An integrator of site-watching systems needs a battery-powered fixed-wing drone that takes off and lands vertically and carries a stabilised camera. Its customers watch reservoirs, pipelines and large works where there is no runway, only a firm, level patch of ground. The integrator fits each aircraft out for one site. It adds its own instrument to the payload station, uses the chargers that are already there, and trains a crew of two who bring the aircraft in a van.

The crew has hand tools and no workshop. A damaged landing support must be changed on the spot with one tool. On the ground, the crew must be able to cut power to all rotors by hand, without relying on software.

This is a middle-priced product. Cost matters, but less than repair in the field. Processes and suppliers are open.

| Need | Target or limit |
|---|---|
| Volume | 60 a year |
| Payload, besides the camera head | 1.5 kg, on four M3 screws on a 72 mm circle |
| Mass ready to fly, without that payload | at most 15 kg |
| Span | at most 2.5 m |
| Longest piece in transport | 1.25 m; outer wings come off without tools |
| Supply | 22.2 V nominal |
| Hover power, without that payload | 2.4 kW |
| Flight | at least 40 min, cruising at 15 m/s or more |
| Camera | sees straight down in hover and in cruise; pans through at least 300° |
| One battery fails | the aircraft can still land |
| Landing | whole weight on one support, with 50 N sideways at the ground |
| Handling | may be carried by the middle of a wing, in any attitude |
| Weather | 0 to 35 °C, strong sun, light rain |

**Design reasoning**

**What the brief asks of the airframe**

1. **Weight.** At the limit, 15 kg plus 1.5 kg of payload is 16.5 kg, or 162 N. I size rotors and structure for that, although my design mass is 12 kg.

2. **Hover is too costly to travel in.** Four packs of 22.2 V and 10 Ah hold 888 Wh. At 2.4 kW they last 22 minutes, so a plain multicopter misses the 40 minutes. Wings must carry the cruise.

**Standing on its tail**

3. **Nothing tilts.** Tilting rotors would keep the body level, but each needs a pivot, a drive and moving power leads. I stand the aircraft nose up on four legs and tip all of it over into cruise. The camera must then cover both attitudes.

4. **Two wings, 410 mm apart.** With a single wing all rotors lie in one row, and their thrust can't pitch the aircraft in hover. Two rows can. The wings have about 1.3 m² together, so 162 N at 18 m/s needs a lift coefficient of 162 / (1.3 × 198) = 0.63. The span is 2,200 mm.

**Eight rotors and four packs**

5. **Eight 12-inch propellers.** Four with the same total disc area would be 305 × 1.41 = 431 mm across, and would overlap between the wings. Neighbouring discs on one wing clear each other by 325 − 305 = 20 mm in plan.

6. **Thrust.** The payload and the 0.5 kg turret hang 299 mm from the middle plane, which shifts the centre of mass by 2.0 × 299 / 16.5 = 36 mm. A rotor on the turret's wing then carries 162 × (205 + 36) / 410 / 4 = 24 N. The motor gives 0.60 N m rated and 0.64 N m peak. At an estimated 54.6 N per N m that is 33 N and 35 N. The motor drives the propeller directly on its own two bearings.

7. **Two packs in each wing.** Each pack bears 120 A, and ideal diodes keep a full one from charging a flat one. In hover with the payload, at 22 N a rotor, a pack gives about 43 A and makes 43² × 0.021 = 39 W; the 24 N of the mass limit would take about 49 A. A scoop ahead of each pack cools it in forward flight.

**A wing that comes apart**

8. **Joint 588 mm along the leading edge.** This leaves a centre section 1,105 mm wide. Each panel's 16 × 0.8 mm aluminium spar slides 120 mm into the bent 18 × 0.9 mm centre tube, a dowel stops rotation, and a toggle latch holds the panel.
   - At full thrust the two rotors bend the spar by 35 × (0.088 + 0.413) = 17.5 N m, or 127 MPa on 138 mm³. A 12 mm tube of the same wall would see 237 MPa, which leaves no margin.
   - The dowel sits 21 mm behind the leading edge in one wing and 13 mm in the other, so a panel can't be plugged to the wrong wing.

9. **Two struts, 30 × 1 mm tube.** If the crew carries the aircraft nose up by the other wing, the turret's wing (71 N) and the loaded turret (20 N) hang from the struts with (71 × 0.365 + 20 × 0.459) / 2 = 17.5 N m on each. That is 27 MPa on 639 mm³. The diameter comes from the lead's connector, which has to pass inside.

10. **Legs, 12 × 1 mm tube.** They hold the wing tips' trailing edges 725 − (1,100 × tan 20° + 260) = 65 mm off the ground. I allow 5° of sideways lean, for side wind and slope. A tip stands 662 mm outside the leg, so this takes 662 × tan 5° = 58 mm; with legs 60 mm shorter a tip would touch first beyond 5 / 662 = 0.4°.
    - Leaning so, a leg bears the 50 N at the ground and 162 × sin 5° = 14 N of the weight across it. At 283 mm below the sleeve they give 18.1 N m and push the foot 15.5 mm aside, where the weight adds 162 × 0.0155 = 2.5 N m. That is 20.6 N m, or 235 MPa on 88 mm³, and 162 / 35 = 5 MPa of compression: about 240 MPa, just where the tube yields.
    - Upright, the 50 N give 14.2 N m and push the foot 12 mm aside, which adds 1.9 N m. With the compression that is 188 MPa.
    - At 5° the bonded sleeve sees 64 × 0.333 + 2.5 = 23.8 N m, or 200 MPa on 119 mm³, so the leg bends first. One screw holds each leg.

**Steering and looking**

11. **Elevons.** Each is about 585 × 67 mm. Behind a rotor at full thrust the air moves at about 28 m/s, or 480 Pa. With an assumed hinge coefficient of 0.3 the moment is 0.3 × 480 × 0.585 × 0.067² = 0.38 N m. The servo is rated at 0.5 N m, through a 1:1 rod. Each elevon turns on a 2 mm steel wire. One fork locates it along the span, and the outer one has 2 mm of play for growth in the sun.

12. **Turret.** Two direct-drive motors give ±170° of pan and ±100° of tilt. At 0.04 N m the tilt motor can hold the estimated 0.2 kg ball with its centre of mass 20 mm off the axis. At 0.08 N m the pan motor can hold the 0.38 kg that it turns 21 mm off.
    - Four rubber mounts carry the turret. With 2.0 kg on them in hover they sag 19.6 / (4 × 3.5) = 1.4 mm, inside the 2 mm of free sway. The load hangs 67 mm below them, so it also tips the turret by 19.6 × 67 / (4 × 16 × 25.5²) = 0.032 rad. That brings its flange 1.4 mm nearer the seat's rim, again inside 2 mm while the rubber is new; its creep has yet to be added.

**Leads kept inside**

13. All wiring runs inside. Rotor feeders cross the joint in a blind-mating plug that floats by 0.5 mm, so spar and dowel take the loads. A ten-core lead joins the wings through the right strut. Each motor's lead runs through its pod's hollow peg and is drawn in by a cord.

14. A latching button closes a loop that holds all eight rotor switches on. Releasing it before take-off cuts them without software. From take-off to landing each power board also holds its own switches on, so that a broken wire can't stop the rotors. After landing this leaves the cut to software, so the boards' hold must give way to a second loop, through the left strut and a two-pole button: either loop keeps the rotors on, and releasing the button opens both. The button's latch has to pass a shaking test first, as a slip in flight would stop all eight rotors.

**Making 60 a year**

- Skins: 0.8 mm PC-ABS. The centre skins are formed over a tool. The outer panels have a constant section, so they are cut flat and bent hot. Laminated skins would be lighter but need hand lay-up, so I accept the mass.
- Plain ribs, webs and decks: laser-cut birch plywood. Foam ribs keep the thin skins flat.
- Pods, hardpoints, hatches, frames and turret shells: PA12 printed from powder, which needs no tools for many different shapes.
- Struts, legs and straight spars: sawn aluminium tube. Sockets, motor mounts and adapters: turned aluminium.
- Controller covers: aluminium sheet, which also cools the controller.
- Bought: motors, controllers, propellers, servos, packs, latches, plugs, avionics, camera, gimbal motors.

**Building and servicing it**

1. Thread ribs and hardpoints on the centre spar with deck and keels. Lay the frame in the lower skin, pull the harness, and close with the upper skin.
2. Build the panels, push the pods onto their pegs, then hang the elevons.
3. Draw in the motor leads, screw the motors on and fit the controllers.
4. Slide on the panels. Fit the boards and the finished turret, whose screws are reached from the wing's back.
5. Join the wings with the struts. Fit propellers, then packs, last of all.

Packs, boards and controllers come out through hatches.

**Check against the brief**

| Target | Verdict |
|---|---|
| Payload 1.5 kg | Missed as it stands: rotors and rubber mounts bear it, but the turret takes the only four mounts, so an instrument beside it still needs a bracket; bonded seat and the rubber's creep to be tested. The bracket must become part of the aircraft, with four M3 screws on a 72 mm circle; its place, strength and pull on the centre of mass have to be worked out |
| Mass 15 kg | Not yet shown: 12 kg design mass; a cautious sum of the pieces with cables comes to about 13.6 kg, and the open points add to it, so the finished aircraft must be weighed |
| Span 2.5 m | Met: 2.2 m |
| Transport 1.25 m | Met: 1.105 m, latches opened by hand |
| 22.2 V | Met: 6S packs; whether the chargers on site suit them has to be asked |
| Hover 2.4 kW | To be tested; estimate 2 × 54 A × 22.2 V = 2.4 kW, the limit itself, so any added mass must be saved elsewhere |
| 40 min, 15 m/s | To be tested; estimate 50 min at 18 m/s |
| Camera | Met: ±100° tilt, 340° pan |
| One battery fails | To be tested: the pack suffices, but at the mass limit it gives about 98 A, above its plug's continuous 90 A, and the power board runs hot near 95 A. Larger ones, or a landing time that both bear, must be settled before release |
| Landing | Leg and sleeve met upright, at 188 and 156 MPa of 240; at 5° of sideways lean the leg is at its yield, with no margin (see 10). It needs a thicker wall, and so does the sleeve, to outlast it. That load, the hardpoint, and the lean in side wind, to be tested |
| Carried by one wing | Strut met, at 27 of 240 MPa, and socket: 19.4 N m on about 470 mm³ of slotted spigot is 41 MPa; hardpoint and centre section to be tested |
| Leg change | Met: one screw |
| Rotor cut by hand | Met before take-off; missed after landing, as the power boards must first let go of their switches (see 14) |
| Weather | To be tested, once rain is kept out (see below) |
| 60 a year at a middle price | Not costed: parts and hours to be priced before release |

Weak spots, all still open:
- Beyond 65 / 662, or 5.6°, of sideways lean a wing tip touches before the leg, so rough ground is out. Side wind must be shown to lean it less, or the legs must be longer.
- The motor coils have only their varnish against rain. They need a sealing coat.
- Nose up, the scoops catch rain, which runs over packs and boards. They need baffles, and the boards a coating.
- The hatch frames' glue lines are thin for skins at 70 °C. They must be thicker, by what a test on hot skins shows.
- The yoke, side covers and pitot block have edges of about 0.4 mm, which must be thickened.

**Open points**

The model that follows doesn't have these changes yet:
- Second stop loop, with its button's latch tested: no flight before it is in.
- Payload bracket, thicker glue, stronger legs and sleeves, rain protection and thicker edges: no release to the buyer without them.

design.py (build123d, millimetres) builds the pieces and their assembly, and ends with product, the parts list, where each made piece names the folder of its shop programs. Part 1 of 4:

FILE: design.py
"""A tail-sitting drone with two swept flying wings, eight rotors, four elevons and a camera turret.

It stands nose up. Each wing is drawn in a frame of its own: x along the span, y aft from the nose, z toward the face that is uppermost in
cruise. An outer panel's frame is that one turned by the sweep: x along the leading edge ("span"), y square to it ("aft").
The lower wing carries the turret and the autopilot, the upper wing the radio, the satellite receiver and the pitot.
"""

import math
from functools import cache

from build123d import *


# ---- Planform
HALF_SPAN, WING_GAP, NOSE_HEIGHT, SWEEP = 1100, 410, 725, 20
WING_CHORD, BODY_CHORD = 260, 413  # along the stream
ROOT, BODY_HALF, NOTCH_HALF, NOSE_HALF = 260, 236, 22, 6
SEAM, SEAM_GAP = 588, 0.8  # panel joint, along the leading edge
COS, SIN, TAN = (f(math.radians(SWEEP)) for f in (math.cos, math.sin, math.tan))
CHORD = WING_CHORD * COS  # square to the leading edge
LEFT, RIGHT, LOWER, UPPER = -1, 1, -1, 1

# ---- Sections, as weights of the class-shape polynomial
WING_SHAPE = {UPPER: (45, 58, 59, 15, 26), LOWER: (27, 26, 10, 42, 24)}  # 20 over and 9 under the chord, reflexed
BODY_SHAPE = dict.fromkeys((UPPER, LOWER), (85, 79, 73.5, 70.5, 72))  # 60 thick
FLANK_BLEND = ((0, 0), (1.25, 0.01), (2.5, 0.03), (3.75, 0.06), (5, 0.105), (8.5, 0.3))  # how the body's flank eases into body and wing
RAMP = {x: share for run, part in FLANK_BLEND for x, share in ((BODY_HALF + run, part), (ROOT - run, 1 - part))}  # the wing's share of the section at x
SKIN = 0.8
LAND, BOND = 4, 0.15  # the flat on which the skins meet at the trailing edge; glue line
INSIDE = SKIN + BOND
CORNER = 3.5  # of routed openings

# ---- Frame
PLY, THICK_PLY, DECK_PLY = 3, 4, 2
SPAR_AFT, SPAR_UP, SPAR_D, SPAR_WALL, SPAR_END, JOINER = 119, 3.6, 16, 0.8, 1075, 120
SLEEVE_D, SLEEVE_WALL, KINK_X, KINK_R = 18, 0.9, 221, 72
FRONT_WEB, FRONT_WEB_ENDS, INNER_WEB_START = 32.5, (SEAM + THICK_PLY, 1165), 293
REAR_WEB, REAR_WEB_ENDS = 166.5, (SEAM + THICK_PLY, 1205)
DOWEL_AT, DOWEL_D, DOWEL_LENGTH = {LOWER: (21, 3.2), UPPER: (13, 2.2)}, 6, 20  # on the wrong wing a panel's dowel meets the rib before its plug mates
PLUG_AT, PLUG_SIZE, PLUG_PITCH = (62, 4.5), (14, 32, 12), 7.2
PLUG_FRAME, PLUG_FLOAT, PLUG_EARS = (8, 38, 15), 0.5, (2, 35, 6)  # the plug floats further than spar and dowel have play
HARNESS_WAY = ((71, 4.5), (62, 16))  # middle and size of the slot in a panel's ribs
NOSE_LAP = 10
NOSE_STRIPS = {"Body nose strip": (216, (137,)), "Inner nose strip": (130, (349, 510)), "Middle nose strip": (288, (816,)), "Tip nose strip": (142, (1089,))}  # length, spans
# Foam ribs hold the thin skins flat as they grow in the sun: from and to (aft), spans in the centre section, spans in a panel
FOAM, FOAM_WAY = 20, ((63, 5), (46, 14.5))
FOAM_RIBS = {"Long foam rib": ((FRONT_WEB + PLY / 2, 212), (368, 420), ()),
             "Foam rib": ((FRONT_WEB + PLY / 2, REAR_WEB - PLY / 2), (), (802, 1027, 1100, 1152)),
             "Short foam rib": ((108, REAR_WEB - PLY / 2), (468,), (639, 690, 738, 859, 953))}
DECK_UP = SPAR_UP + SLEEVE_D / 2 + 0.1
DECK_HALF, DECK_FRONT, DECK_REAR = BODY_HALF - PLY, 25, 297
DECK_TABS, TAB, DECK_WEB_ENDS = (150, 312), 24, (45, 255)
KEEL_AFT = {LOWER: (154, 294), UPPER: (34, 294)}
KEEL_TABS = {LOWER: (174, 270), UPPER: (70, 230)}
TIP_CAP, TIP_SPIGOT = 1.6, 6

# ---- Elevons
ELEVON_X, ELEVON_GAP, ELEVON_NOSE, ELEVON_TRAVEL = (530, 1080), 2, 7.3, 25
DROOP = -8
HINGE_AFT, SHROUD_AFT, HINGE_SPANS, NOTCH = 177, 172, (778, 1058), 7
HORN_SPAN, ARM, ARM_THICK = 868, 18, 2  # linkage on the upper face
WIRE_D, WIRE_ENDS, LUG, TENON = 2, (SEAM + 0.2, 1224), 2, 6  # the wire is trimmed flush with the panel's root
WIRE_BORE, LUG_BORE, WIRE_GUIDE, WIRE_POINT = 2.2, 2.1, 2.5, 0.6  # in forks and horn, in the lugs, in the other ribs; the wire's chamfer
FORK_PLAY = {"Locating fork": 0.6, "Horn fork": 0.3, "Floating fork": 2}  # along the span
RIB_SPANS = (HINGE_SPANS[0] - (LUG + PLY) / 2, 907, HINGE_SPANS[1] - (LUG + PLY) / 2)
SERVO_AT, SERVO_SIZE, SERVO_LUGS, SERVO_SOCKET = (84, 9), (35, 30, 10), ((-20, -26), (-20, 12)), -7  # output shaft (aft, up); lugs and socket from it
LINK_BALL, LINK_REACH, ROD_D, ROD_LENGTH = 5, 18, 2.5, 75
LINK_LENGTH = math.hypot(HINGE_AFT - SERVO_AT[0], SERVO_AT[1])

# ---- Hatches: (from, to) across, (from, to) aft
ESC_HATCHES = (((679, 755), (50, 99)), ((915, 991), (50, 99)))
SERVO_HATCH = ((821, 899), (40, 104))
BATTERY_HATCH = ((26, 229), (102, 265))
SMALL_HATCH = {LEFT: ((98, 226), (271, 326)), RIGHT: ((85, 229), (271, 367))}
HATCH_SCREWS = ((34, 258), (222, 258))
HATCH_GAP, FLANGE, LEDGE = 0.6, 3.5, 5
PLATE_UP, FRAME_UP = -8.4, -5  # outer face of the flat covers, back of their frames
CLIP_SEAT, CLIP_UP = PLATE_UP + 1.8, PLATE_UP + 11  # where the flat covers' clips bear, and where they catch
COVER_DEPTHS, FRAME_DEPTH, SNAP_REACH = (0.3, 1.5), 3.4, 12
VENT, VENT_ROWS = (3, 14), (286, 311)  # over the radio
SCOOP_AT, SCOOP_SIZE, SCOOP_TOP, SCOOP_WALL, SCOOP_FLANGE = (95, 99), (56, 24), 35, 1, 3  # cooling air for each pack, on the bodies' upper faces
OUTLET, OUTLET_X, OUTLET_AFT = (24, 4), range(121, 194, 8), 335  # its slots behind the deck, from the leading edge; they also drain the parked body
LATCH_AFT, LATCH_SCREWS = 134, (-21, 34)  # screws from the seam
LATCH_PAD = (34, 10, 9)

# ---- Struts and legs
STRUT_X, STRUT_AFT, STRUT_D, STRUT_WALL = 438, 260, 30, 1
SOCKET_D, SOCKET_LENGTH, SOCKET_FLOOR, SOCKET_BOLT, BOLT_HOLE = 34, 40, 14, 28, 4.5
SPIGOT_D, SPIGOT_LENGTH, SPIGOT_BORE, PLUG_ROOM = 26, 15, 22, (27, 3)
HARNESS_SLOT, KEY_SLOT, STRUT_NOTCH = (12, 12.5), (4, 10), (4, 6)  # width and depth
BUSH_LENGTH, BUSH_BAR, BUSH_WALL, CONNECTOR_SIZE, CONNECTOR_PROUD = 22, 10, 1.5, (16, 9.5, 4.5), 12
SOCKET_SEAT = {UPPER: 12, LOWER: -5}
HARNESS_UP = (SOCKET_SEAT[UPPER] + SOCKET_SEAT[LOWER]) / 2
STRUT_LENGTH = WING_GAP - SOCKET_SEAT[UPPER] + SOCKET_SEAT[LOWER] - 2 * SOCKET_FLOOR
LEG_D, LEG_WALL, LEG_UP, LEG_TOP, FOOT = 12, 1, -2.5, 310, 4
LEG_SLEEVE_D, LEG_SLEEVE_WALL, LEG_SLEEVE_LENGTH = 14, 2, 132
LEG_BORE, LEG_SEAT, LEG_SCREW = 12.1, 50, 25  # bore and its depth in the sleeve, the screw from the leg's top
PIN_D, PIN_HOLE = 3, 3.1  # bonded dowel pins
LEG_PINS, LEG_PIN_UP, LEG_PIN_LENGTH, LEG_CHEEKS = (8, 42), 1.5, 30, 32  # from the sleeve's top, and off its axis
LEG_START = LEG_TOP + LEG_SLEEVE_LENGTH - LEG_SEAT
LEG_LENGTH = NOSE_HEIGHT - LEG_START - FOOT

# ---- Pods: x, height of the motor's seat, and (depth under the seat, radius)
INNER, OUTER = 0, 1
POD_X, POD_TOP = (600, 925), (626, 454)
POD_LINES = (((1, 17.5), (14, 17.7), (35, 20.5), (60, 24.8), (90, 27.5), (112, 26.5), (132, 23), (152, 17.3), (173, 9), (182, 4.5)),
             ((1, 17.5), (12, 17.7), (26, 19.2), (42, 21.9), (60, 23.4), (76, 22.7), (92, 20), (108, 15.3), (123, 8.7), (131, 4.5)))
POD_WALL, POD_SCREW_DEPTH, POD_SCREW_SEAT, POD_BLEND = 1.3, 9, 17.3, 5
POD_SPANS = tuple(x / COS for x in POD_X)
POD_RIB, POD_BOX = 30, 22  # along the span from a pod's axis: its rib, and the inboard end of the rib's nose box
POD_PEG, POD_PEG_BORE, POD_PEG_UP, POD_PEG_ENDS = 15, 12, 3, (-30, 16)  # the hollow peg on that box, along the stream from the leading edge
FUNNEL, POWDER_HOLE = (40, 32, 1), (6, 14.5)  # the pod's funnel to that peg: half angle, height, wall; the holes that empty the room under it, and their x
MOTOR_D, MOTOR_BASE, MOTOR_LENGTH, MOTOR_STACK = 35, 10.5, 39, (11.5, 22)  # the stator's start and length
STATOR_D, STATOR_SHOE, STATOR_HUB, AIR_GAP, BELL_BORE, MAGNET_WIDTH = 30, 1.2, 16.4, 0.2, 32.6, 5.4  # 12 slots, 14 arc magnets
MOTOR_HOLES = ((9.5, 0), (0, 12.5), (-9.5, 0), (0, -12.5))  # 19 x 25 motor cross, M3
MOUNT_D, MOUNT_LIP, MOUNT_LENGTH, MOUNT_BORE, MOUNT_WEB, MOUNT_TAP = 32, 1, 13, 11, 4, 8
LEAD_ANGLE, LEAD_SLOT, LEAD_STEPS = 45, 6, ((10.8, MOUNT_LENGTH), (15, 6.5))  # the mount's slot under the motor's lead window: reach and depth
ADAPTER_FLANGE, ADAPTER_BODY, ADAPTER_PCD, ADAPTER_PILOT = (22, 3), (19, 9), 15, (8, 1.5)
STUD_D, STUD_THREAD, STUD_TOP = 6, 11, 28  # M6 propeller stud
PROP_D, PROP_PITCH, PROP_HUB = 304.8, 114.3, (20, 10)  # 12 x 4.5 inch
BLADE = ((5, 12, 7), (18, 15, 5.8), (32, 24, 4.4), (48, 29, 3.5), (68, 27.5, 2.8), (90, 23, 2.2), (112, 17.5, 1.8), (134, 11.5, 1.4),
         (PROP_D / 2, 4.5, 0.9))  # radius, chord, thickness
SPINNER_D, SPINNER_LENGTH, SPINNER_TAP, SPINNER_DRILL, TOMMY = 14, 22, 11, 13, (3, 16.5)
ESC_SIZE, ESC_SHIFT, ESC_LUGS, ESC_LUG_UP = (36, 28, 13), 1.5, 17, (4, 6)  # it lies off its hatch's middle, away from its motor
ESC_SOCKET_UP, ESC_SIGNAL = 8, 11  # its plugs lie above the frame's lip, and pass the opening with it; the CAN sockets beside the supply's
# Plugs: width, height, the length in the socket and the length outside it
PHASE_PLUG, SUPPLY_PLUG, PACK_PLUG = (21, 8.2, 7.5, 13), (15.6, 8.2, 7.5, 13), (21, 10.4, 10, 11)  # MR60 size, XT60, XT90
CAN_PLUG, TURRET_PLUG = (4.2, 6.3, 4, 2), (7, 3, 3.5, 1.5)  # JST GH on edge, JST SH

# ---- Equipment
BATTERY_SIZE, BATTERY_AT, BATTERY_UP = (144, 76, 41), (131, 158), 20  # twelve 21700 cells in two nested rows; its top lies above the deck
PACK_BOX = (72, 16, 14)  # for the protection board and the socket, under the spar
PACK_SOCKET = BATTERY_SIZE[2] - PACK_BOX[2] / 2
PACK_MOUTH = Pos(0, -BATTERY_SIZE[1] / 2 - PACK_BOX[1], PACK_SOCKET) * Rot(90, 0, 0)
STRAP, STRAP_PITCH, TRAY_WALL, TRAY_FLANGE = (16, 1), 96, 1.2, 4
TRAY_SIZE = tuple(size + 2 * TRAY_WALL + 0.6 for size in BATTERY_SIZE[:2])
BOARD_SIZE, BOARD_AT, BOARD_HOLES, BOARD_POSTS = (128, 80, 1.6), (157, 318), (120, 72), 8.5
BOARD_PLUGS = {f"{hand} {name}": side * x for hand, side in (("left", LEFT), ("right", RIGHT)) for name, x in (("battery", 11.2), ("outer", 31), ("inner", 48))}
BOARD_SOCKETS, BOARD_REAR_SOCKETS = {"stop": 18, "right panel": -8, "left panel": -23}, {"avionics": -36, "payload": -16, "pitot": 20, "link": 40}
AVIONICS_AT, AVIONICS_TRAY, DAMPERS, DAMPER = (-162, 298.5), (96, 38, 1.5), (82, 24), (10, 6)
AUTOPILOT_SIZE, RADIO_SIZE, RADIO_FINS = (70, 36, 15), (70, 36, 14), (14, 5, 1, 10)  # fins: count, pitch, thickness, height
GIMBAL_BOARD_AT, GIMBAL_BOARD_SIZE = (44, 176), (24, 40, 8)  # beside the right pack, inside its hatch's opening
GIMBAL_SOCKETS = {"supply": 12, "camera": 1, "tilt": -7, "pan": -15}  # aft of its middle
RECEIVER_AT, RECEIVER_SIZE = (0, 72), (50, 14)  # its antenna looks up through deck and skin
BUTTON_AT, BUTTON_WAY, PITOT_X, PITOT_D, PITOT_REACH = (-42, 136), 11, 400, 6, 70

# ---- Turret; its own frame has the origin in the ball's centre, z along the line of sight and x along the tilt axis
TURRET_AFT, TURRET_OUT, TURRET_NOTCH = 102, 94, 54
BALL_R, BALL_HALF, BALL_WALL, BALL_SPLIT, WINDOW = 54, 33, 1.6, -30, (42, 2, 47)
BASE_R, BASE_BOTTOM, YOKE_ARM = 47, -58, (34, 39)
SEAT_D, SEAT_FACE, TURRET_PCD = 90, -30, 72
ISOLATOR, SWAY = (10, 10), 2  # the turret hangs on four rubber mounts, and has so much room before the seat stops it
SEAT_FLOOR, KEY_WAY, KEY_HOLE = 5, 6.2, 8  # the turret's four screws are reached from the wing's upper face
CUP_FLANGE, CUP_D, CUP_BORE, CUP_DEPTH, CUP_FLOOR, CUP_HOLE = (96, 3), 48, 44, 21, 2, 16  # the cup under the flange
CUP_AT = SWAY - TURRET_OUT - SEAT_FACE
PAN_MOTOR, TILT_MOTOR = (40, 18, 25, 20, 14, 10), (35, 13, 20, 16, 10, 0)  # diameter, length, stator and rotor hole circles, the rotor's boss and bore
PAN_SOCKET, PAN_SOCKET_WAY, CAMERA_SOCKET = 14, 9, -23  # x of the pan stator's socket, and its hole in the cup; x of the camera's, on the tilt axis
PAN_FACE = CUP_AT - CUP_DEPTH + CUP_FLOOR + PAN_MOTOR[1]
HUB_FLOOR, POCKET_FLOOR, YOKE_FLOOR, LEAD_GROOVE = 2.5, 2, 3, (48, 4, 1.4)
BOSS_HEIGHT, STATOR_RECESS, PILOT_FLANGE, PILOT_BORE, CUP_STEP = 1.5, (14, 1.5), (26, 1.5), 12, 1.5  # the motors' pilots
PAN_RANGE, TILT_RANGE = 170, 100
STOP_R, STOP_GROOVE, STOP_SPARE = 30, (3.6, 2.3), 4  # a pin in an arc stops each axis so many degrees past its range
BEARING, HOUSING = (15, 24, 5), (21.8, 27, 6.5)  # 6802 and its sleeve: bore, diameter, length
AXLE_FLANGE, AXLE_NECK, AXLE_BORE, AXLE_PCD = (30, 2), 17, 11, 24
CAP_D, CAP_TOP, CAP_SEAT = 43, 52.5, 41
CAP_SCREWS = (*((31 * math.sin(math.radians(a)), 31 * math.cos(math.radians(a))) for a in (-90, -30, 30, 90)), *((y, z) for y in (-19, 19) for z in (-28, -46)))
CAMERA_SIZE, CAMERA_BACK, CAMERA_HOLES, PLATE_SCREWS, CAMERA_PLATE = (31, 40, 44), -24, (16, 26), 33, 2

ON, UNDER = (Align.CENTER, Align.CENTER, Align.MIN), (Align.CENTER, Align.CENTER, Align.MAX)
FAR, DRILL_POINT = 100, math.tan(math.radians(31))


# ==== Airfoils and planform

def ordinate(shape, u):
    """Height of a surface over the chord line, at the fraction u * u of the chord."""
    s, n = u * u, len(shape) - 1
    return u * (1 - s) * sum(w * math.comb(n, k) * s ** k * (1 - s) ** (n - k) for k, w in enumerate(shape)) + SKIN * s


def surface_points(shapes, face, chord, depth=0.0, stretch=1.0, start=0.0, end=1.0):
    """Points of one surface in (aft, up), depth under the outside; stretch gives the section along the stream."""
    point = lambda u: Vector((chord - LAND) * u * u, ordinate(shapes[face], u))
    steps = [math.sqrt(start) + (math.sqrt(end) - math.sqrt(start)) * k / 16 for k in range(17)]
    ways = [(point(u + 1e-5) - point(u - 1e-5)).normalized() for u in steps]
    points = [point(u) + Vector(way.Y, -way.X) * depth for u, way in zip(steps, ways)]
    return [Vector(p.X * stretch, face * (p.Y if p.Y > 0.05 else 0)) for p in points]


def surface(*section, **where):
    return Edge.make_spline(surface_points(*section, **where), parameters=list(range(17)))


def skin_section(shapes, face, chord, stretch=1.0, spans=((0, 1),)):
    """Cut through one skin, a spline to each span of the chord, with its flat land at the trailing edge."""
    outer, inner = ([surface(shapes, face, chord, depth, stretch, *span) for span in spans] for depth in (0, SKIN))
    with BuildSketch() as section:
        with BuildLine():
            add([*outer, *inner])
            Line(outer[0] @ 0, inner[0] @ 0)
            Polyline(outer[-1] @ 1, (chord * stretch, face * SKIN), (chord * stretch, 0), inner[-1] @ 1)
        make_face()
    return section.face()


def core_section(shapes, chord, depth, stretch=1.0, start=0.0, end=0.94):
    """All of the airfoil that lies depth under its outside."""
    upper, lower = (surface(shapes, face, chord, depth, stretch, start, end) for face in (UPPER, LOWER))
    with BuildSketch() as section:
        with BuildLine():
            add([upper, lower])
            Line(upper @ 1, lower @ 1)
            if start:
                Line(upper @ 0, lower @ 0)
        make_face()
    return section.face()


def wing_height(face, aft):
    return face * ordinate(WING_SHAPE[face], math.sqrt(aft / (CHORD - LAND)))


def body_height(face, x, aft):
    return face * ordinate(BODY_SHAPE[face], math.sqrt((aft - abs(x) * TAN) * COS / (BODY_CHORD * COS - LAND)))


def swept(span, aft, side=RIGHT):
    """A panel's (span, aft) in the wing's (x, aft)."""
    return side * (span * COS - aft * SIN), span * SIN + aft * COS


def span_at(x, aft):
    return (x + aft * SIN) / COS


def station(x):
    """Shapes, chord square to the leading edge, and plane of the centre section at x."""
    share = RAMP.get(abs(x), 1 if abs(x) > ROOT else 0)
    blend = lambda body, wing: body + share * (wing - body)
    chord = blend(BODY_CHORD, WING_CHORD) + max(NOTCH_HALF - abs(x), 0) * TAN
    return {face: list(map(blend, BODY_SHAPE[face], WING_SHAPE[face])) for face in (UPPER, LOWER)}, chord * COS, Plane.YZ.offset(x).shift_origin((x, abs(x) * TAN, 0))


STATIONS = sorted(side * x for side in (LEFT, RIGHT) for x in (NOSE_HALF, NOTCH_HALF, *RAMP, SEAM))


@cache
def centre_core(depth, start=-BODY_HALF, stop=BODY_HALF, end=0.94):
    """The centre section from one station to another, depth under its outside."""
    sections = [plane * core_section(shapes, chord, depth, 1 / COS, end=end) for shapes, chord, plane in map(station, STATIONS) if start <= plane.origin.X <= stop]
    return Solid.make_loft([section.outer_wire() for section in sections], ruled=True)


@cache
def panel_core(depth, start=0.0, end=0.94):
    """The right wing in the panel's frame, depth under its outside."""
    return Solid.extrude(Plane.YZ * core_section(WING_SHAPE, CHORD, depth, start=start, end=end), (1.3 * HALF_SPAN, 0, 0))


def stream_plane(x):
    """The plane of a right panel that lies along the stream at x."""
    return Plane((x / COS, 0, 0), x_dir=(SIN, COS, 0), z_dir=(COS, -SIN, 0))


def middle(hatch):
    return tuple((a + b) / 2 for a, b in hatch)


def hatch_outline(hatch, grow=0.0, notch=False):
    """A hatch's opening, grown all round; notch clears the turret."""
    with BuildSketch() as outline:
        with Locations(middle(hatch)):
            RectangleRounded(*(b - a + 2 * grow for a, b in hatch), max(CORNER + grow, 2))
        if notch:
            with Locations((0, TURRET_AFT)):
                Circle(TURRET_NOTCH - grow, mode=Mode.SUBTRACT)
            fillet([v for v in outline.vertices() if abs(math.hypot(v.X, v.Y - TURRET_AFT) - TURRET_NOTCH + grow) < 0.01], max(CORNER + grow, 2))
    return outline.sketch


def scoop_outline(grow=0.0):
    with BuildSketch() as outline:
        with Locations(SCOOP_AT):
            RectangleRounded(*(size + 2 * grow for size in SCOOP_SIZE), CORNER + grow)
    return outline.sketch


def circle_of(diameter, count=4, start=45):
    return [(diameter / 2 * math.cos(math.radians(start + k * 360 / count)), diameter / 2 * math.sin(math.radians(start + k * 360 / count))) for k in range(count)]


def turret_screws():
    return [(x, TURRET_AFT + y) for x, y in circle_of(TURRET_PCD)]


def handed(shape, side):
    """The right-hand shape, or its mirror image for the left."""
    return shape if side == RIGHT else shape.mirror(Plane.YZ)


# ==== Skins

def centre_cutouts(wing, face):
    """What the router takes out of a centre skin."""
    with BuildSketch() as cutouts:
        for side in (LEFT, RIGHT):
            edge = SEAM - SEAM_GAP / 2
            Polygon(*[swept(span, aft, side) for span, aft in ((edge, -20), (edge + 200, -20), (edge + 200, 300), (edge, 300))][::side], align=None)
            # slot for the leg's sleeve
            top, half = (LEG_TOP, 5) if face == LOWER else (LEG_TOP + 52, 5.6)
            with Locations((side * STRUT_X, top)):
                Circle(half)
                Polygon((half, 0), (LEG_SLEEVE_D / 2 + 0.4, LEG_TOP + 72 - top), (LEG_SLEEVE_D / 2 + 0.4, 130), (-LEG_SLEEVE_D / 2 - 0.4, 130),
                        (-LEG_SLEEVE_D / 2 - 0.4, LEG_TOP + 72 - top), (-half, 0), align=None)
            if face != wing:
                with Locations((side * STRUT_X, STRUT_AFT)):
                    Circle(SOCKET_D / 2 + 0.3)
            if face == LOWER:
                add(handed(hatch_outline(BATTERY_HATCH, notch=wing == LOWER), side))
                add(handed(hatch_outline(SMALL_HATCH[side]), side))
                with Locations(swept(SEAM + LATCH_SCREWS[0], LATCH_AFT, side)):
                    Circle(1.7)
            else:
                add(handed(scoop_outline(0.3), side))
                with Locations(*[(side * x, x * TAN + OUTLET_AFT) for x in OUTLET_X]):
                    SlotOverall(*OUTLET, rotation=90)
        if wing == face:
            with Locations((0, TURRET_AFT) if wing == LOWER else BUTTON_AT):
                Circle(SEAT_D / 2 + 0.3 if wing == LOWER else 3.6)
        if (wing, face) == (LOWER, UPPER):
            with Locations(*turret_screws()):
                Circle(KEY_HOLE / 2)
        if wing == UPPER:
            with Locations((PITOT_X, PITOT_X * TAN - 6)):
                SlotOverall(26, PITOT_D + 1, rotation=90)
    return cutouts.sketch


def make_centre_skin(wing, face):
    """It is drawn over its tool with a skirt, which is trimmed off at the chord plane before the router cuts the plan."""
    with BuildPart() as skin:
        loft([plane * skin_section(shapes, face, chord, 1 / COS) for shapes, chord, plane in map(station, STATIONS)], ruled=True)
        extrude(centre_cutouts(wing, face), FAR, dir=(0, 0, 1), both=True, mode=Mode.SUBTRACT)
        split(bisect_by=Plane((0, 0, face * BOND / 2), z_dir=(0, 0, face)))  # the glue line between the two skins
    return skin.part


def panel_plan():
    """Outline of a right panel's skin, with the elevon's bay."""
    root, tip, (inner, outer) = SEAM + SEAM_GAP / 2, HALF_SPAN - TIP_CAP - BOND, (ELEVON_X[0] - ELEVON_GAP, ELEVON_X[1] + ELEVON_GAP)
    with BuildSketch() as plan:
        Polygon((root, -10), (span_at(tip, -10), -10), (span_at(tip, CHORD + 10), CHORD + 10), (span_at(outer, CHORD + 10), CHORD + 10),
                (span_at(outer, SHROUD_AFT), SHROUD_AFT), (span_at(inner, SHROUD_AFT), SHROUD_AFT), (span_at(inner, CHORD + 10), CHORD + 10), (root, CHORD + 10), align=None)
        fillet(plan.vertices().filter_by(lambda v: abs(v.Y - SHROUD_AFT) < 0.01), 2)
    return plan.sketch


def panel_cutouts(face):
    with BuildSketch() as cutouts:
        with Locations(*[Location((span, 0), -SWEEP) for span in POD_SPANS]):  # the pods' pegs
            RectangleRounded(POD_PEG + 1, 2 * POD_PEG_ENDS[1] + 2, 2)
        if face == LOWER:
            for hatch in (*ESC_HATCHES, SERVO_HATCH):
                add(hatch_outline(hatch))
            with Locations((SEAM + LATCH_SCREWS[1], LATCH_AFT)):
                Circle(1.7)
        else:
            with Locations((HORN_SPAN, SERVO_AT[0])):  # servo arm
                SlotOverall(22, 5, rotation=90)
            with Locations((HORN_SPAN, SHROUD_AFT + 2)):  # horn
                SlotOverall(14, 5, rotation=90)
    return cutouts.sketch


def make_panel_skin(side, face):
    with BuildPart() as skin:
        extrude(Plane.YZ * skin_section(WING_SHAPE, face, CHORD, spans=((0, 0.02), (0.02, 0.1), (0.1, 1))), 1.3 * HALF_SPAN, dir=(1, 0, 0))
        extrude(panel_plan(), FAR, both=True, mode=Mode.INTERSECT)
        extrude(panel_cutouts(face), FAR, both=True, mode=Mode.SUBTRACT)
        if side == LEFT:
            mirror(about=Plane.YZ, mode=Mode.REPLACE)
    return skin.part


# ==== Spars, ribs and webs: birch plywood and tube. A rib lies in (aft, up), a web in (span, up)

def make_tube(diameter, wall, length):
    with BuildPart() as tube:
        Cylinder(diameter / 2, length, align=ON)
        Hole(diameter / 2 - wall)
    return tube.part


CROSS_SPAR_AFT, SPAR_LEAD_IN = KINK_X * TAN + SPAR_AFT / COS, 0.5


def make_centre_spar():
    """One bent tube from seam to seam; the panels' spars slide into its ends."""
    with BuildPart() as spar:
        with BuildLine() as path:
            FilletPolyline(swept(SEAM, SPAR_AFT, LEFT), (-KINK_X, CROSS_SPAR_AFT), (KINK_X, CROSS_SPAR_AFT), swept(SEAM, SPAR_AFT), radius=KINK_R)
        with BuildSketch(Plane(path.line @ 0, z_dir=path.line % 0)):
            Circle(SLEEVE_D / 2)
            Circle(SLEEVE_D / 2 - SLEEVE_WALL, mode=Mode.SUBTRACT)
        sweep()
        chamfer(spar.edges().filter_by(GeomType.CIRCLE).filter_by(lambda edge: edge.radius < SPAR_D / 2 + 0.5 and abs(edge.arc_center.X) > ROOT), SPAR_LEAD_IN)
    return spar.part


def make_joint_rib(outer, wing):
    """The two ribs that meet at the panel joint; each wing has its own place for the dowel."""
    with BuildPart() as rib:
        with BuildSketch():
            add(core_section(WING_SHAPE, CHORD, INSIDE, end=0.92))
            with Locations((SPAR_AFT, SPAR_UP)):
                Circle((SPAR_D if outer else SLEEVE_D) / 2 + 0.05, mode=Mode.SUBTRACT)
            with Locations(DOWEL_AT[wing]):
                Circle(DOWEL_D / 2 + (0.05 if outer else 0.15), mode=Mode.SUBTRACT)
            with Locations(PLUG_AT):
                Rectangle(*[size + 0.2 for size in (PLUG_FRAME if outer else PLUG_SIZE)[1:]], mode=Mode.SUBTRACT)
            with Locations((94, 4.5)):
                Circle(8, mode=Mode.SUBTRACT)
            if outer:
                with Locations((HINGE_AFT, 0)):  # pliers draw the hinge wire
                    SlotOverall(14, 5, mode=Mode.SUBTRACT)
        extrude(amount=THICK_PLY / 2, both=True)
    return rib.part


LAP = 3.5  # ribs and front web are halved into each other at this height
HALVED_SPANS = (*RIB_SPANS, *(span + POD_RIB for span in POD_SPANS))


def between(front, rear):
    """The strip of a rib's plane from one distance behind the leading edge to another."""
    return Pos((front + rear) / 2, 0) * Face.make_rect(rear - front, FAR)


def panel_rib_outline():
    """It begins behind the nose strip, and is tenoned into the rear web."""
    with BuildSketch() as outline:
        add(core_section(WING_SHAPE, CHORD, INSIDE))
        add(between(NOSE_LAP + 0.5, REAR_WEB - PLY / 2), mode=Mode.INTERSECT)
        with Locations((REAR_WEB, 0)):
            Rectangle(PLY, TENON)
        with Locations((FRONT_WEB, LAP)):
            Rectangle(PLY + 0.2, FAR, align=(Align.CENTER, Align.MIN), mode=Mode.SUBTRACT)
        with Locations((SPAR_AFT, SPAR_UP)):
            Circle(SPAR_D / 2 + 0.05, mode=Mode.SUBTRACT)
        with Locations(HARNESS_WAY[0]):
            SlotOverall(*HARNESS_WAY[1], mode=Mode.SUBTRACT)
    return outline.sketch


def make_panel_rib():
    with BuildPart() as rib:
        extrude(panel_rib_outline(), PLY / 2, both=True)
    return rib.part


def make_foam_rib(front, rear):
    """Rigid foam, bonded to both skins; the short ones stand behind the hatches."""
    with BuildPart() as rib:
        with BuildSketch():
            add(core_section(WING_SHAPE, CHORD, INSIDE))
            add(between(front + 0.1, rear - 0.1), mode=Mode.INTERSECT)
            with Locations((SPAR_AFT, SPAR_UP)):
                Circle(SLEEVE_D / 2 + 0.1, mode=Mode.SUBTRACT)
            with Locations(FOAM_WAY[0]):
                SlotOverall(*FOAM_WAY[1], mode=Mode.SUBTRACT)
        extrude(amount=FOAM / 2, both=True)
    return rib.part


def make_nose_strip(name):
    """A drawn profile that laps both skins behind their butt at the leading edge."""
    shapes, chord, hollow = (BODY_SHAPE, BODY_CHORD * COS, 0) if name == "Body nose strip" else (WING_SHAPE, CHORD, 0.012)
    with BuildPart() as strip:
        with BuildSketch():
            add(core_section(shapes, chord, INSIDE, end=0.1))
            add(core_section(shapes, chord, INSIDE + SKIN + 0.1, start=hollow, end=0.12), mode=Mode.SUBTRACT)
            add(between(0, NOSE_LAP), mode=Mode.INTERSECT)
        extrude(amount=NOSE_STRIPS[name][0] / 2, both=True)
    return strip.part


def web_blank(aft, start, end):
    """A strip that stands between the skins at this distance from the leading edge."""
    low, high = (face * (min(abs(wing_height(face, aft + d)) for d in (-PLY / 2, PLY / 2)) - SKIN - 0.1) for face in (LOWER, UPPER))
    return Face(Wire.make_polygon([(start, round(low, 1)), (end, round(low, 1)), (end, round(high, 1)), (start, round(high, 1))]))


def make_front_web():
    with BuildPart() as web:
        with BuildSketch():
            add(web_blank(FRONT_WEB, *FRONT_WEB_ENDS))
            with Locations(*[(span, LAP) for span in HALVED_SPANS]):
                Rectangle(PLY + 0.2, FAR, align=(Align.CENTER, Align.MAX), mode=Mode.SUBTRACT)
            with Locations(*[(span + FRONT_WEB * TAN, POD_PEG_UP) for span in POD_SPANS]):  # motor leads, in line with the pods' pegs
                SlotOverall(POD_PEG_BORE + 4, POD_PEG_BORE + 0.6, mode=Mode.SUBTRACT)
        extrude(amount=PLY / 2, both=True)
    return web.part


def make_rear_web():
    with BuildPart() as web:
        with BuildSketch():
            add(web_blank(REAR_WEB, *REAR_WEB_ENDS))
            with Locations(*[(span, 0) for span in HALVED_SPANS]):
                Rectangle(PLY + 0.2, TENON + 0.2, mode=Mode.SUBTRACT)
            with Locations(*[(span, 0) for span in HINGE_SPANS]):
                Rectangle(LUG + 0.2, TENON + 0.2, mode=Mode.SUBTRACT)
        extrude(amount=PLY / 2, both=True)
    return web.part


def make_inner_web():
    with BuildPart() as web:
        with BuildSketch():
            add(web_blank(FRONT_WEB, INNER_WEB_START, SEAM - THICK_PLY))
            with Locations((span_at(PITOT_X, FRONT_WEB), 2)):  # pitot lead
                SlotOverall(22, 10, mode=Mode.SUBTRACT)
        extrude(amount=PLY / 2, both=True)
    return web.part


def make_deck_web():
    """Hangs the deck's front edge from the upper skin; the spar bears its middle."""
    (start, end), foot = DECK_WEB_ENDS, DECK_UP + DECK_PLY
    top = round(body_height(UPPER, 0, (FRONT_WEB - PLY / 2) / COS) - SKIN - 0.1, 1)
    with BuildPart() as web:
        with BuildSketch():
            with Locations((start, foot)):
                Rectangle(end - start, top - foot, align=Align.MIN)
        extrude(amount=PLY / 2, both=True)
    return web.part


def stream_rib_blank(shapes, chord, end):
    """A rib along the stream: its square edge clears the swept skins on both of its faces."""
    section = core_section(shapes, chord * COS, INSIDE - 0.05, 1 / COS, end=end)
    return (Pos(PLY / 2 * TAN, 0) * section & Pos(-PLY / 2 * TAN, 0) * section).faces()[0]


SLANT_HOLE = ((SLEEVE_D + 0.1) / COS + PLY * TAN + 0.1, SLEEVE_D + 0.1)


def make_root_rib():
    with BuildPart() as rib:
        with BuildSketch():
            add(stream_rib_blank(WING_SHAPE, WING_CHORD, 0.92))
            with Locations((SPAR_AFT / COS, SPAR_UP)):
                SlotOverall(*SLANT_HOLE, mode=Mode.SUBTRACT)
            with Locations((73, 4.5)):  # harness
                SlotOverall(66, 17, mode=Mode.SUBTRACT)
        extrude(amount=PLY / 2, both=True)
    return rib.part


def make_body_rib():
    lead = (BODY_HALF - PLY / 2) * TAN
    with BuildPart() as rib:
        with BuildSketch():
            add(stream_rib_blank(BODY_SHAPE, BODY_CHORD, 0.96))
            with Locations((SPAR_AFT / COS, SPAR_UP)):
                SlotOverall(*SLANT_HOLE, mode=Mode.SUBTRACT)
            with Locations(*[(aft - lead, DECK_UP + DECK_PLY / 2) for aft in DECK_TABS]):
                Rectangle(TAB + 2 * PLY * TAN + 0.4, DECK_PLY + 0.2, mode=Mode.SUBTRACT)
            with Locations((76, -4), (185, -5)):  # harness, lightening
                RectangleRounded(68, 26, 8, mode=Mode.SUBTRACT)
            with Locations((285, 0)):
                SlotOverall(70, 14, mode=Mode.SUBTRACT)
        extrude(amount=PLY / 2, both=True)
    return rib.part


def make_deck():
    """Carries batteries, boards and avionics, and ties the body ribs and keels together."""
    with BuildPart() as deck:
        with BuildSketch():
            half = [(NOTCH_HALF, DECK_FRONT + NOTCH_HALF * TAN), (DECK_HALF, DECK_FRONT + DECK_HALF * TAN), (DECK_HALF, DECK_REAR + DECK_HALF * TAN),
                    (NOTCH_HALF, DECK_REAR + NOTCH_HALF * TAN)]
            Polygon(*half, *[(-x, aft) for x, aft in reversed(half)], align=None)
            with Locations(*[(side * DECK_HALF, aft) for side in (LEFT, RIGHT) for aft in DECK_TABS]):
                Rectangle(2 * PLY, TAB)
            with Locations(*[(0, aft) for tabs in KEEL_TABS.values() for aft in tabs]):
                Rectangle(PLY + 0.2, TAB + 0.2, mode=Mode.SUBTRACT)
            with Locations(BUTTON_AT):
                Circle(BUTTON_WAY / 2, mode=Mode.SUBTRACT)
            with Locations(*turret_screws()):
                Circle(KEY_WAY / 2, mode=Mode.SUBTRACT)
            for side in (LEFT, RIGHT):
                with Locations((side * BATTERY_AT[0], BATTERY_AT[1])):
                    RectangleRounded(TRAY_SIZE[0] + 0.3, TRAY_SIZE[1] + 0.3, 1.5, mode=Mode.SUBTRACT)
                with Locations(*[(side * x, 246) for x in (66, 172)]):
                    RectangleRounded(90, 48, 10, mode=Mode.SUBTRACT)
                add(handed(scoop_outline(BOND), side), mode=Mode.SUBTRACT)
        extrude(amount=DECK_PLY)
    return deck.part


def make_keel(face):
    """The web on the centre line, between the deck and one skin."""
    front, rear = KEEL_AFT[face]
    deck = DECK_UP + DECK_PLY if face == UPPER else DECK_UP
    with BuildPart() as keel:
        with BuildSketch():
            add(Pos(NOSE_HALF * TAN, 0) * core_section(*station(NOSE_HALF)[:2], INSIDE, 1 / COS))
            with Locations((front, deck)):
                Rectangle(rear - front, FAR, align=(Align.MIN, Align.MIN if face == UPPER else Align.MAX), mode=Mode.INTERSECT)
            with Locations(*[(aft, DECK_UP) for aft in KEEL_TABS[face]]):
                Rectangle(TAB, DECK_PLY, align=(Align.CENTER, Align.MIN))
            if face == LOWER:
                with Locations((CROSS_SPAR_AFT, SPAR_UP + SLEEVE_D / 2)):
                    SlotCenterToCenter(SLEEVE_D, SLEEVE_D + 0.2, rotation=90, mode=Mode.SUBTRACT)
                with Locations((255, -4)):  # harness
                    RectangleRounded(62, 28, 6, mode=Mode.SUBTRACT)
        extrude(amount=PLY / 2, both=True)
    return keel.part


# ==== Printed fittings

def make_hardpoint(side):
    """Joins strut socket, leg sleeve and centre spar, and fills the wing between its skins."""
    along_spar = Plane((*swept(0, SPAR_AFT), SPAR_UP), z_dir=(COS, SIN, 0))
    with BuildPart() as block:
        with BuildSketch():
            with Locations((STRUT_X, STRUT_AFT)):
                Circle(SOCKET_D / 2 + 3.5)
                Rectangle(LEG_CHEEKS, 108, align=(Align.CENTER, Align.MIN))
            with Locations(Location(swept(span_at(STRUT_X, SPAR_AFT), SPAR_AFT), SWEEP)):
                Rectangle(40, SLEEVE_D + 5)
        extrude(amount=FAR, both=True)
        add(centre_core(INSIDE, ROOT, SEAM), mode=Mode.INTERSECT)
        with BuildSketch(along_spar):
            Circle(SLEEVE_D / 2 + 0.1)
        extrude(amount=SEAM, mode=Mode.SUBTRACT)
        with Locations((STRUT_X, STRUT_AFT, 0)):
            Cylinder(SPIGOT_D / 2 + 0.1, FAR, mode=Mode.SUBTRACT)
            for face, align in ((UPPER, ON), (LOWER, UNDER)):
                with Locations((0, 0, SOCKET_SEAT[face])):
                    Cylinder(SOCKET_D / 2 + 0.2, FAR, align=align, mode=Mode.SUBTRACT)
            with Locations(Location((0, 0, HARNESS_UP), (0, -90, 0))):  # the harness passes with its plug
                Cylinder(HARNESS_SLOT[0] / 2 - 0.3, 30, align=ON, mode=Mode.SUBTRACT)
            with Locations((SPIGOT_D / 2, 0, HARNESS_UP)):  # a key clocks the socket
                Box(SPIGOT_D - SPIGOT_BORE, KEY_SLOT[0] - 0.2, 4)
        with Locations(Location((STRUT_X, LEG_TOP, LEG_UP), (-90, 0, 0))):
            Cylinder(LEG_SLEEVE_D / 2 + 0.1, FAR, align=ON, mode=Mode.SUBTRACT)
        with Locations((STRUT_X, LEG_TOP + 46, LEG_UP)):  # open where the sleeve comes through the thin tail
            Box(9, FAR, FAR, align=(Align.CENTER, Align.MIN, Align.MIN), mode=Mode.SUBTRACT)
        with Locations(*[Location((STRUT_X, LEG_TOP + aft, LEG_UP + LEG_PIN_UP), (0, 90, 0)) for aft in LEG_PINS]):  # two pins take the leg's moment
            Cylinder(PIN_HOLE / 2, FAR, mode=Mode.SUBTRACT)
        if side == LEFT:
            mirror(about=Plane.YZ, mode=Mode.REPLACE)
    return block.part


def make_pod_rib(side):
    """Leads a pod's loads to the front web and the spar: a rib with a box that fills the nose, and a hollow peg for the pod.
    The peg's bore runs straight on through the box, as the conduit for the motor's lead; span 0 is the pod's axis."""
    wall, rear, (ahead, behind) = 1.5, FRONT_WEB - PLY / 2 - 0.1, POD_PEG_ENDS
    along_stream = Plane((0, 0, POD_PEG_UP), z_dir=(SIN, COS, 0))
    with BuildPart() as rib:
        extrude(Plane.YZ.offset(POD_RIB) * panel_rib_outline(), PLY / 2, both=True)
        with BuildSketch(Plane.YZ.offset(-POD_BOX)):
            add(core_section(WING_SHAPE, CHORD, INSIDE))
            add(between(0, rear), mode=Mode.INTERSECT)
        extrude(amount=POD_BOX + POD_RIB + PLY / 2)
        with BuildSketch(along_stream.offset(ahead)):
            Circle(POD_PEG / 2)
        extrude(amount=behind - ahead)
        chamfer(rib.edges().filter_by(GeomType.CIRCLE).sort_by(Axis.Y)[0], 0.5)
        with BuildPart(mode=Mode.SUBTRACT):  # the box's room, less the conduit's wall
            with BuildSketch(Plane.YZ.offset(wall - POD_BOX)):
                add(core_section(WING_SHAPE, CHORD, INSIDE + wall, start=0.02))
                add(between(0, rear - wall), mode=Mode.INTERSECT)
            extrude(amount=POD_BOX + POD_RIB - PLY / 2 - wall)
            with BuildSketch(along_stream):
                Circle(POD_PEG_BORE / 2 + 1)
            extrude(amount=FAR, mode=Mode.SUBTRACT)
        with BuildSketch(along_stream.offset(ahead)):
            Circle(POD_PEG_BORE / 2)
        extrude(amount=rear / COS + POD_PEG / 2 - ahead, mode=Mode.SUBTRACT)
        with Locations(*[Location((span, rear, POD_PEG_UP), (90, 0, 0)) for span in (-POD_BOX / 2, POD_RIB - POWDER_HOLE[0])]):
            Cylinder(POWDER_HOLE[0] / 2, 2 * wall + 1, mode=Mode.SUBTRACT)
        if side == LEFT:
            mirror(about=Plane.YZ, mode=Mode.REPLACE)
    return rib.part


def slice_of(core, start, stop):
    """The part of a panel between two planes along the stream."""
    return core.split(stream_plane(start), Keep.TOP).split(stream_plane(stop), Keep.BOTTOM)


def tail_block(start, stop):
    """Closes the wing beside the elevon, behind the rear web, and bears the hinge wire."""
    with BuildPart() as block:
        add(slice_of(panel_core(INSIDE, start=0.6), start, stop))
        split(bisect_by=Plane.XZ.offset(-REAR_WEB - PLY / 2 - BOND), keep=Keep.BOTTOM)
    return block.part


def wire_bore():
    return Solid.make_cylinder(WIRE_GUIDE / 2, WIRE_ENDS[1] + 0.1, Plane((0, HINGE_AFT, 0), z_dir=(1, 0, 0)))


def make_tip_cap(side):
    inner = HALF_SPAN - TIP_CAP
    with BuildPart() as cap:
        add(slice_of(panel_core(0, end=1), inner, HALF_SPAN))
        add(slice_of(Solid.make_box(2 * HALF_SPAN, LAND, 2 * SKIN, Plane((0, CHORD - LAND, -SKIN))), inner, HALF_SPAN))
        add(slice_of(panel_core(INSIDE), inner - TIP_SPIGOT, inner + 0.5))
        add(tail_block(ELEVON_X[1] + ELEVON_GAP + 0.5, inner - TIP_SPIGOT + 1))
        add(slice_of(panel_core(INSIDE + 1.4, 0.03, 0.65), inner - 2 * TIP_SPIGOT, inner), mode=Mode.SUBTRACT)
        add(wire_bore(), mode=Mode.SUBTRACT)
        if side == LEFT:
            mirror(about=Plane.YZ, mode=Mode.REPLACE)
    return cap.part


def make_bay_rib(side):
    with BuildPart() as rib:
        add(tail_block(ELEVON_X[0] - ELEVON_GAP - 6, ELEVON_X[0] - ELEVON_GAP - 0.5))
        add(wire_bore(), mode=Mode.SUBTRACT)
        if side == LEFT:
            mirror(about=Plane.YZ, mode=Mode.REPLACE)
    return rib.part


LATCH_UP, LATCH_MIDDLE = round(wing_height(LOWER, LATCH_AFT - 5), 1) - 0.05, THICK_PLY + LATCH_PAD[0] / 2


def make_latch_pad():
    """Takes a latch's screw. It stands from skin to skin against the joint's rib, and its three holes suit either side of the seam."""
    length, width, height = LATCH_PAD
    with BuildPart() as pad:
        with BuildSketch(Plane.YZ):
            add(core_section(WING_SHAPE, CHORD, INSIDE))
            add(between(LATCH_AFT - width / 2, LATCH_AFT + width / 2), mode=Mode.INTERSECT)
        extrude(amount=length / 2 - 0.1, both=True)
        with Locations(*[(0, LATCH_AFT + side * width / 2, LATCH_UP + height + 1) for side in (-1, 1)]):
            Box(length - 4, width - 2, 9, align=ON, mode=Mode.SUBTRACT)
        with Locations(*[(side * (LATCH_SCREWS[1] - LATCH_MIDDLE), LATCH_AFT, LATCH_UP) for side in (-1, 0, 1)]):
            Cylinder(1.15, height + 1, align=ON, mode=Mode.SUBTRACT)
    return pad.part


def make_pitot_block():
    """Holds the pitot in the upper wing's leading edge, and bears on the inner web."""
    rear = (FRONT_WEB - PLY / 2 - 0.1) / COS
    with BuildPart() as block:
        with BuildSketch():
            Polygon(*[(PITOT_X + x, (PITOT_X + x) * TAN + aft) for x, aft in ((-9, -5), (9, -5), (9, rear), (-9, rear))], align=None)
        extrude(amount=FAR, both=True)
        add(centre_core(INSIDE, ROOT, SEAM), mode=Mode.INTERSECT)
        with Locations(Location((PITOT_X, PITOT_X * TAN, 0), (90, 0, 0))):
            Cylinder(PITOT_D / 2 + 0.1, FAR, mode=Mode.SUBTRACT)
    return block.part


# ==== Hatches

def centred(hatch):
    """The same hatch about span 0."""
    (a, b), aft = hatch
    return ((a - b) / 2, (b - a) / 2), aft

def make_flat_cover(hatch):
    """Aluminium, so that it cools the controller that lies against it."""
    with BuildPart() as cover:
        extrude(hatch_outline(centred(hatch), -HATCH_GAP), SKIN)
    return cover.part


def clips_of(hatch):
    """A flat cover's four snap arms: span, aft of the frame's edge, and the way from there into the opening."""
    (a, b), (front, rear) = hatch
    return [(span, aft, way) for span in (a + 14, b - 14) for aft, way in ((front + FLANGE, 1), (rear - FLANGE, -1))]


def make_cover_clip(hatch):
    """Bonded behind a flat cover. Its rim lies in the frame's rebate, and its barbs slope both ways, so that a blade in the gap lifts it off."""
    foot, hatch = PLATE_UP + SKIN + 0.1, centred(hatch)
    arm = ((0.2, foot - CLIP_UP), (1.2, foot - CLIP_UP), (1.2, 3), (0.5, 3), (-0.55, 0.9), (-0.55, 0.55), (0.2, -0.2))
    with BuildPart() as clip:
        with BuildSketch(Plane.XY.offset(foot)):
            add(hatch_outline(hatch, -HATCH_GAP))
            add(hatch_outline(hatch, -FLANGE - 2), mode=Mode.SUBTRACT)
        extrude(amount=CLIP_SEAT - foot)
        for span, aft, inward in clips_of(hatch):
            with BuildSketch(Plane.YZ.offset(span)):
                with Locations((aft, CLIP_UP)):
                    Polygon(*[(inward * a, up) for a, up in arm][::inward], align=None)
            extrude(amount=4, both=True)
    return clip.part


def flat_frame(hatch):
    """A rebate for a flat cover and four catches for its clip, bonded behind the panel's lower skin."""
    with BuildPart() as frame:
        extrude(Pos(0, 0, FRAME_UP) * hatch_outline(hatch, FLANGE), 10, dir=(0, 0, -1))
        add(Pos(-HALF_SPAN / 20, 0) * panel_core(INSIDE), mode=Mode.INTERSECT)
        extrude(Pos(0, 0, CLIP_SEAT) * hatch_outline(hatch), 10, dir=(0, 0, -1), mode=Mode.SUBTRACT)
        extrude(hatch_outline(hatch, -FLANGE), FAR, both=True, mode=Mode.SUBTRACT)
        with Locations(*[(span, aft - inward * 1.25, FRAME_UP) for span, aft, inward in clips_of(hatch)]):
            Box(10, 2.5, CLIP_UP - FRAME_UP, align=ON)
    return frame.part


def make_esc_frame():
    """The cover's rebate, and an arch up to the other skin, with two posts for the controller's lugs."""
    hatch = centred(ESC_HATCHES[0])
    (front, rear), aft, seat = hatch[1], middle(hatch)[1], PLATE_UP + SKIN + ESC_LUG_UP[1]
    posts = [(0, aft + side * ESC_LUGS, seat) for side in (-1, 1)]
    with BuildPart() as frame:
        with Locations((0, aft, FRAME_UP)):
            Box(2, rear - front, 30, align=ON)
            Box(2, rear - front - 2 * FLANGE, seat - FRAME_UP, align=ON, mode=Mode.SUBTRACT)
            Box(2, ESC_SIZE[1] + 2, 19, align=ON, mode=Mode.SUBTRACT)
        with Locations(*posts):
            Cylinder(2.7, 30, align=ON)
            Cylinder(0.85, 6, align=ON, mode=Mode.SUBTRACT)
        add(Pos(-HALF_SPAN / 20, 0) * panel_core(INSIDE), mode=Mode.INTERSECT)
        add(flat_frame(hatch))
    return frame.part


SERVO_FACE = HORN_SPAN - ARM_THICK / 2 - 3  # the case's face round the output shaft


def make_servo_frame(side):
    """The cover's rebate, and a bridge with two posts for the servo's lugs, which two ribs tie to the upper skin."""
    (inboard, _), (_, rear) = SERVO_HATCH
    roof, front = SERVO_AT[1] + SERVO_SIZE[2] / 2 + 0.3, SERVO_AT[0] + SERVO_LUGS[0][1] - 3.5
    with BuildPart() as frame:
        add(flat_frame(SERVO_HATCH))
        with Locations((inboard, front, FRAME_UP)):
            Box(2, rear - front, roof - FRAME_UP, align=Align.MIN)
            with Locations((0, rear - front - 2)):
                Box(SERVO_FACE - inboard - 6, 2, roof - FRAME_UP, align=Align.MIN)
            with Locations((0, 0, roof - FRAME_UP)):
                Box(SERVO_FACE - inboard - 6, rear - front, 1.4, align=Align.MIN)
        with BuildPart():
            with Locations(*[(SERVO_FACE + SERVO_LUGS[0][0] + span, front, roof) for span in (-8, 8)]):
                Box(3, rear - front, 10, align=(Align.CENTER, Align.MIN, Align.MIN))
            add(panel_core(INSIDE), mode=Mode.INTERSECT)
        with Locations(*[(SERVO_FACE + span, SERVO_AT[0] + aft, SERVO_AT[1] + 1) for span, aft in SERVO_LUGS]):
            Cylinder(2.7, roof + 1.4 - SERVO_AT[1] - 1, align=ON)
            Cylinder(0.85, FAR, mode=Mode.SUBTRACT)
        with Locations(Location((inboard, SERVO_AT[0] + SERVO_SOCKET, SERVO_AT[1]), (0, 90, 0))):  # the servo's lead passes with its plug
            Cylinder(4.5, 10, mode=Mode.SUBTRACT)
        if side == LEFT:
            mirror(about=Plane.YZ, mode=Mode.REPLACE)
    return frame.part


def snaps_of(hatch):
    """A body cover's snap arms: x, aft of the frame's edge, the way from there into the opening, and the height of the catch."""
    (a, b), (front, rear) = hatch
    if hatch == BATTERY_HATCH:
        spots = [(x, front + LEDGE, 1) for x in (72, 122)]
    else:
        spots = [(x, aft, way) for x in (a + 14, b - 14) for aft, way in ((front + LEDGE, 1), (rear - LEDGE, -1))]
    return [(x, aft, way, round(body_height(LOWER, x, aft) + SNAP_REACH, 1)) for x, aft, way in spots]


def screw_seat(x, aft):
    return round(body_height(LOWER, x, aft) + 0.8, 1)


COVER_PAD = 1.8


def make_body_frame(wing, side):
    """The rebates of one side's battery hatch and small hatch, bonded behind the lower skin."""
    hatches = ((BATTERY_HATCH, wing == LOWER), (SMALL_HATCH[side], False))
    with BuildPart() as frame:
        for hatch, notch in hatches:
            extrude(hatch_outline(hatch, FLANGE - 0.2, notch), FAR, dir=(0, 0, -1))
        for hatch, notch in hatches:
            extrude(hatch_outline(hatch, -LEDGE, notch), FAR, both=True, mode=Mode.SUBTRACT)
        add(centre_core(FRAME_DEPTH, NOTCH_HALF), mode=Mode.SUBTRACT)
        for x, aft, inward, catch in (snap for hatch, _ in hatches for snap in snaps_of(hatch)):
            with Locations((x, aft - inward * 1.5, catch)):
                Box(12, 3, 20, align=UNDER)
        for x, aft in HATCH_SCREWS:
            with Locations((x, aft, screw_seat(x, aft) + COVER_PAD + 7)):
                Cylinder(5.5, 20, align=UNDER)
        add(centre_core(INSIDE, NOTCH_HALF), mode=Mode.INTERSECT)
        for hatch, notch in hatches:
            add(Solid.extrude(hatch_outline(hatch, 0, notch).face(), (0, 0, -FAR)) - centre_core(COVER_DEPTHS[1] + 0.05, NOTCH_HALF), mode=Mode.SUBTRACT)
        for x, aft in HATCH_SCREWS:
            with Locations((x, aft, screw_seat(x, aft) + COVER_PAD)):
                Cylinder(4.3, 20, align=UNDER, mode=Mode.SUBTRACT)
                Cylinder(2, 20, mode=Mode.SUBTRACT)  # for an M3 insert
        if side == LEFT:
            mirror(about=Plane.YZ, mode=Mode.REPLACE)
    return frame.part


def make_body_cover(hatch, side, notch=False, vented=False):
    """A battery hatch unhooks once its screws are out; from its opening a finger presses the two front arms of the small hatch aft."""
    screws = HATCH_SCREWS if hatch == BATTERY_HATCH else ()
    arm = ((0.2, -20), (1.2, -20), (1.2, 2.8), (0.5, 2.8), (-0.75, 0.5), (-0.75, 0.1), (0.2, 0.1))
    with BuildPart() as cover:
        extrude(hatch_outline(hatch, -HATCH_GAP, notch), FAR, dir=(0, 0, -1))
        add(centre_core(COVER_DEPTHS[1], NOTCH_HALF), mode=Mode.SUBTRACT)
        for x, aft, inward, catch in snaps_of(hatch):
            with BuildSketch(Plane.YZ.offset(x)):
                with Locations((aft, catch)):
                    Polygon(*[(inward * a, up) for a, up in arm][::inward], align=None)
            extrude(amount=4, both=True)
        for x, aft in screws:
            with Locations((x, aft, screw_seat(x, aft) + COVER_PAD)):
                Cylinder(4, 20, align=UNDER)
        add(centre_core(COVER_DEPTHS[0], NOTCH_HALF), mode=Mode.INTERSECT)
        for x, aft in screws:
            with Locations((x, aft, screw_seat(x, aft))):
                Cylinder(3.1, 20, align=UNDER, mode=Mode.SUBTRACT)
                Cylinder(1.7, 20, mode=Mode.SUBTRACT)
        if vented:  # air comes in by the front row, runs between the radio's fins and leaves by the rear row
            with Locations(*[(middle(hatch)[0], aft) for aft in VENT_ROWS]):
                with GridLocations(2 * VENT[0], 0, 12, 1):
                    Box(*VENT, FAR, mode=Mode.SUBTRACT)
        if side == LEFT:
            mirror(about=Plane.YZ, mode=Mode.REPLACE)
    return cover.part


# ==== Elevons: x is the panel's span, y aft from the hinge line. Turned over, the same ribs serve on the left

ELEVON_CHORD, ELEVON_SEAM = CHORD - HINGE_AFT, 0.05
# slope of the flanks, whose inner faces meet at the trailing edge
FLANK = math.asin((ELEVON_NOSE - SKIN) / math.hypot(ELEVON_CHORD, ELEVON_SEAM)) - math.atan2(ELEVON_SEAM, ELEVON_CHORD)
FLANK_LENGTH = math.sqrt(ELEVON_CHORD ** 2 + ELEVON_SEAM ** 2 - (ELEVON_NOSE - SKIN) ** 2)
NOTCH_AFT, HORN_NOTCH, HORN_SLOT = 4, math.radians(38), 36


def flank_point(radius, run):
    return radius * math.sin(FLANK) + run * math.cos(FLANK), radius * math.cos(FLANK) - run * math.sin(FLANK)


def elevon_line(radius, run):
    """Round nose and two straight flanks."""
    (a, b), (c, d) = flank_point(radius, 0), flank_point(radius, run)
    return Wire([Edge.make_line((c, d), (a, b)), Edge.make_three_point_arc((a, b), (-radius, 0), (a, -b)), Edge.make_line((a, -b), (c, -d))])


def elevon_end(x):
    return stream_plane(x + HINGE_AFT * SIN)


def make_elevon_skin(side):
    outer, inner = elevon_line(ELEVON_NOSE, FLANK_LENGTH), elevon_line(ELEVON_NOSE - SKIN, FLANK_LENGTH)
    with BuildPart() as skin:
        with BuildSketch(Plane.YZ):
            with BuildLine():
                add([outer, inner])
                Line(outer @ 0, inner @ 0)
                Line(outer @ 1, inner @ 1)
            make_face()
        extrude(amount=1.3 * HALF_SPAN)
        split(bisect_by=elevon_end(ELEVON_X[0]), keep=Keep.TOP)
        split(bisect_by=elevon_end(ELEVON_X[1]), keep=Keep.BOTTOM)
        with Locations(*[(span, NOTCH_AFT) for span in HINGE_SPANS]):
            Box(NOTCH, 20, 20, align=(Align.CENTER, Align.MAX, Align.CENTER), mode=Mode.SUBTRACT)
        with BuildSketch(Plane.YZ.offset(HORN_SPAN)):  # the horn's fork is let into the upper face
            Polygon((0, 0), (HORN_SLOT, 0), (HORN_SLOT, 10), (-10, 10), (-10, -10 * math.tan(HORN_NOTCH)), align=None)
        extrude(amount=NOTCH / 2, both=True, mode=Mode.SUBTRACT)
        if side == LEFT:
            mirror(about=Plane.YZ, mode=Mode.REPLACE)
    return skin.part


def elevon_filler(length, bore):
    line = elevon_line(ELEVON_NOSE - SKIN - 0.1, FLANK_LENGTH - 7)
    with BuildPart() as filler:
        with BuildSketch(Plane.YZ):
            with BuildLine():
                add(line)
                Line(line @ 0, line @ 1)
            make_face()
            Circle(bore / 2, mode=Mode.SUBTRACT)
        extrude(amount=length / 2, both=True)
    return filler.part


END_RIB = 4


def make_elevon_end_rib():
    with BuildPart() as rib:
        add(elevon_filler(FAR, WIRE_GUIDE))
        split(bisect_by=stream_plane(-END_RIB / 2), keep=Keep.TOP)
        split(bisect_by=stream_plane(END_RIB / 2), keep=Keep.BOTTOM)
    return rib.part


HORN_TAIL, HORN_WIDTH, FORK_WIDTH, HORN_FLANGE = 20, 7, NOTCH - 0.2, (19, 1)
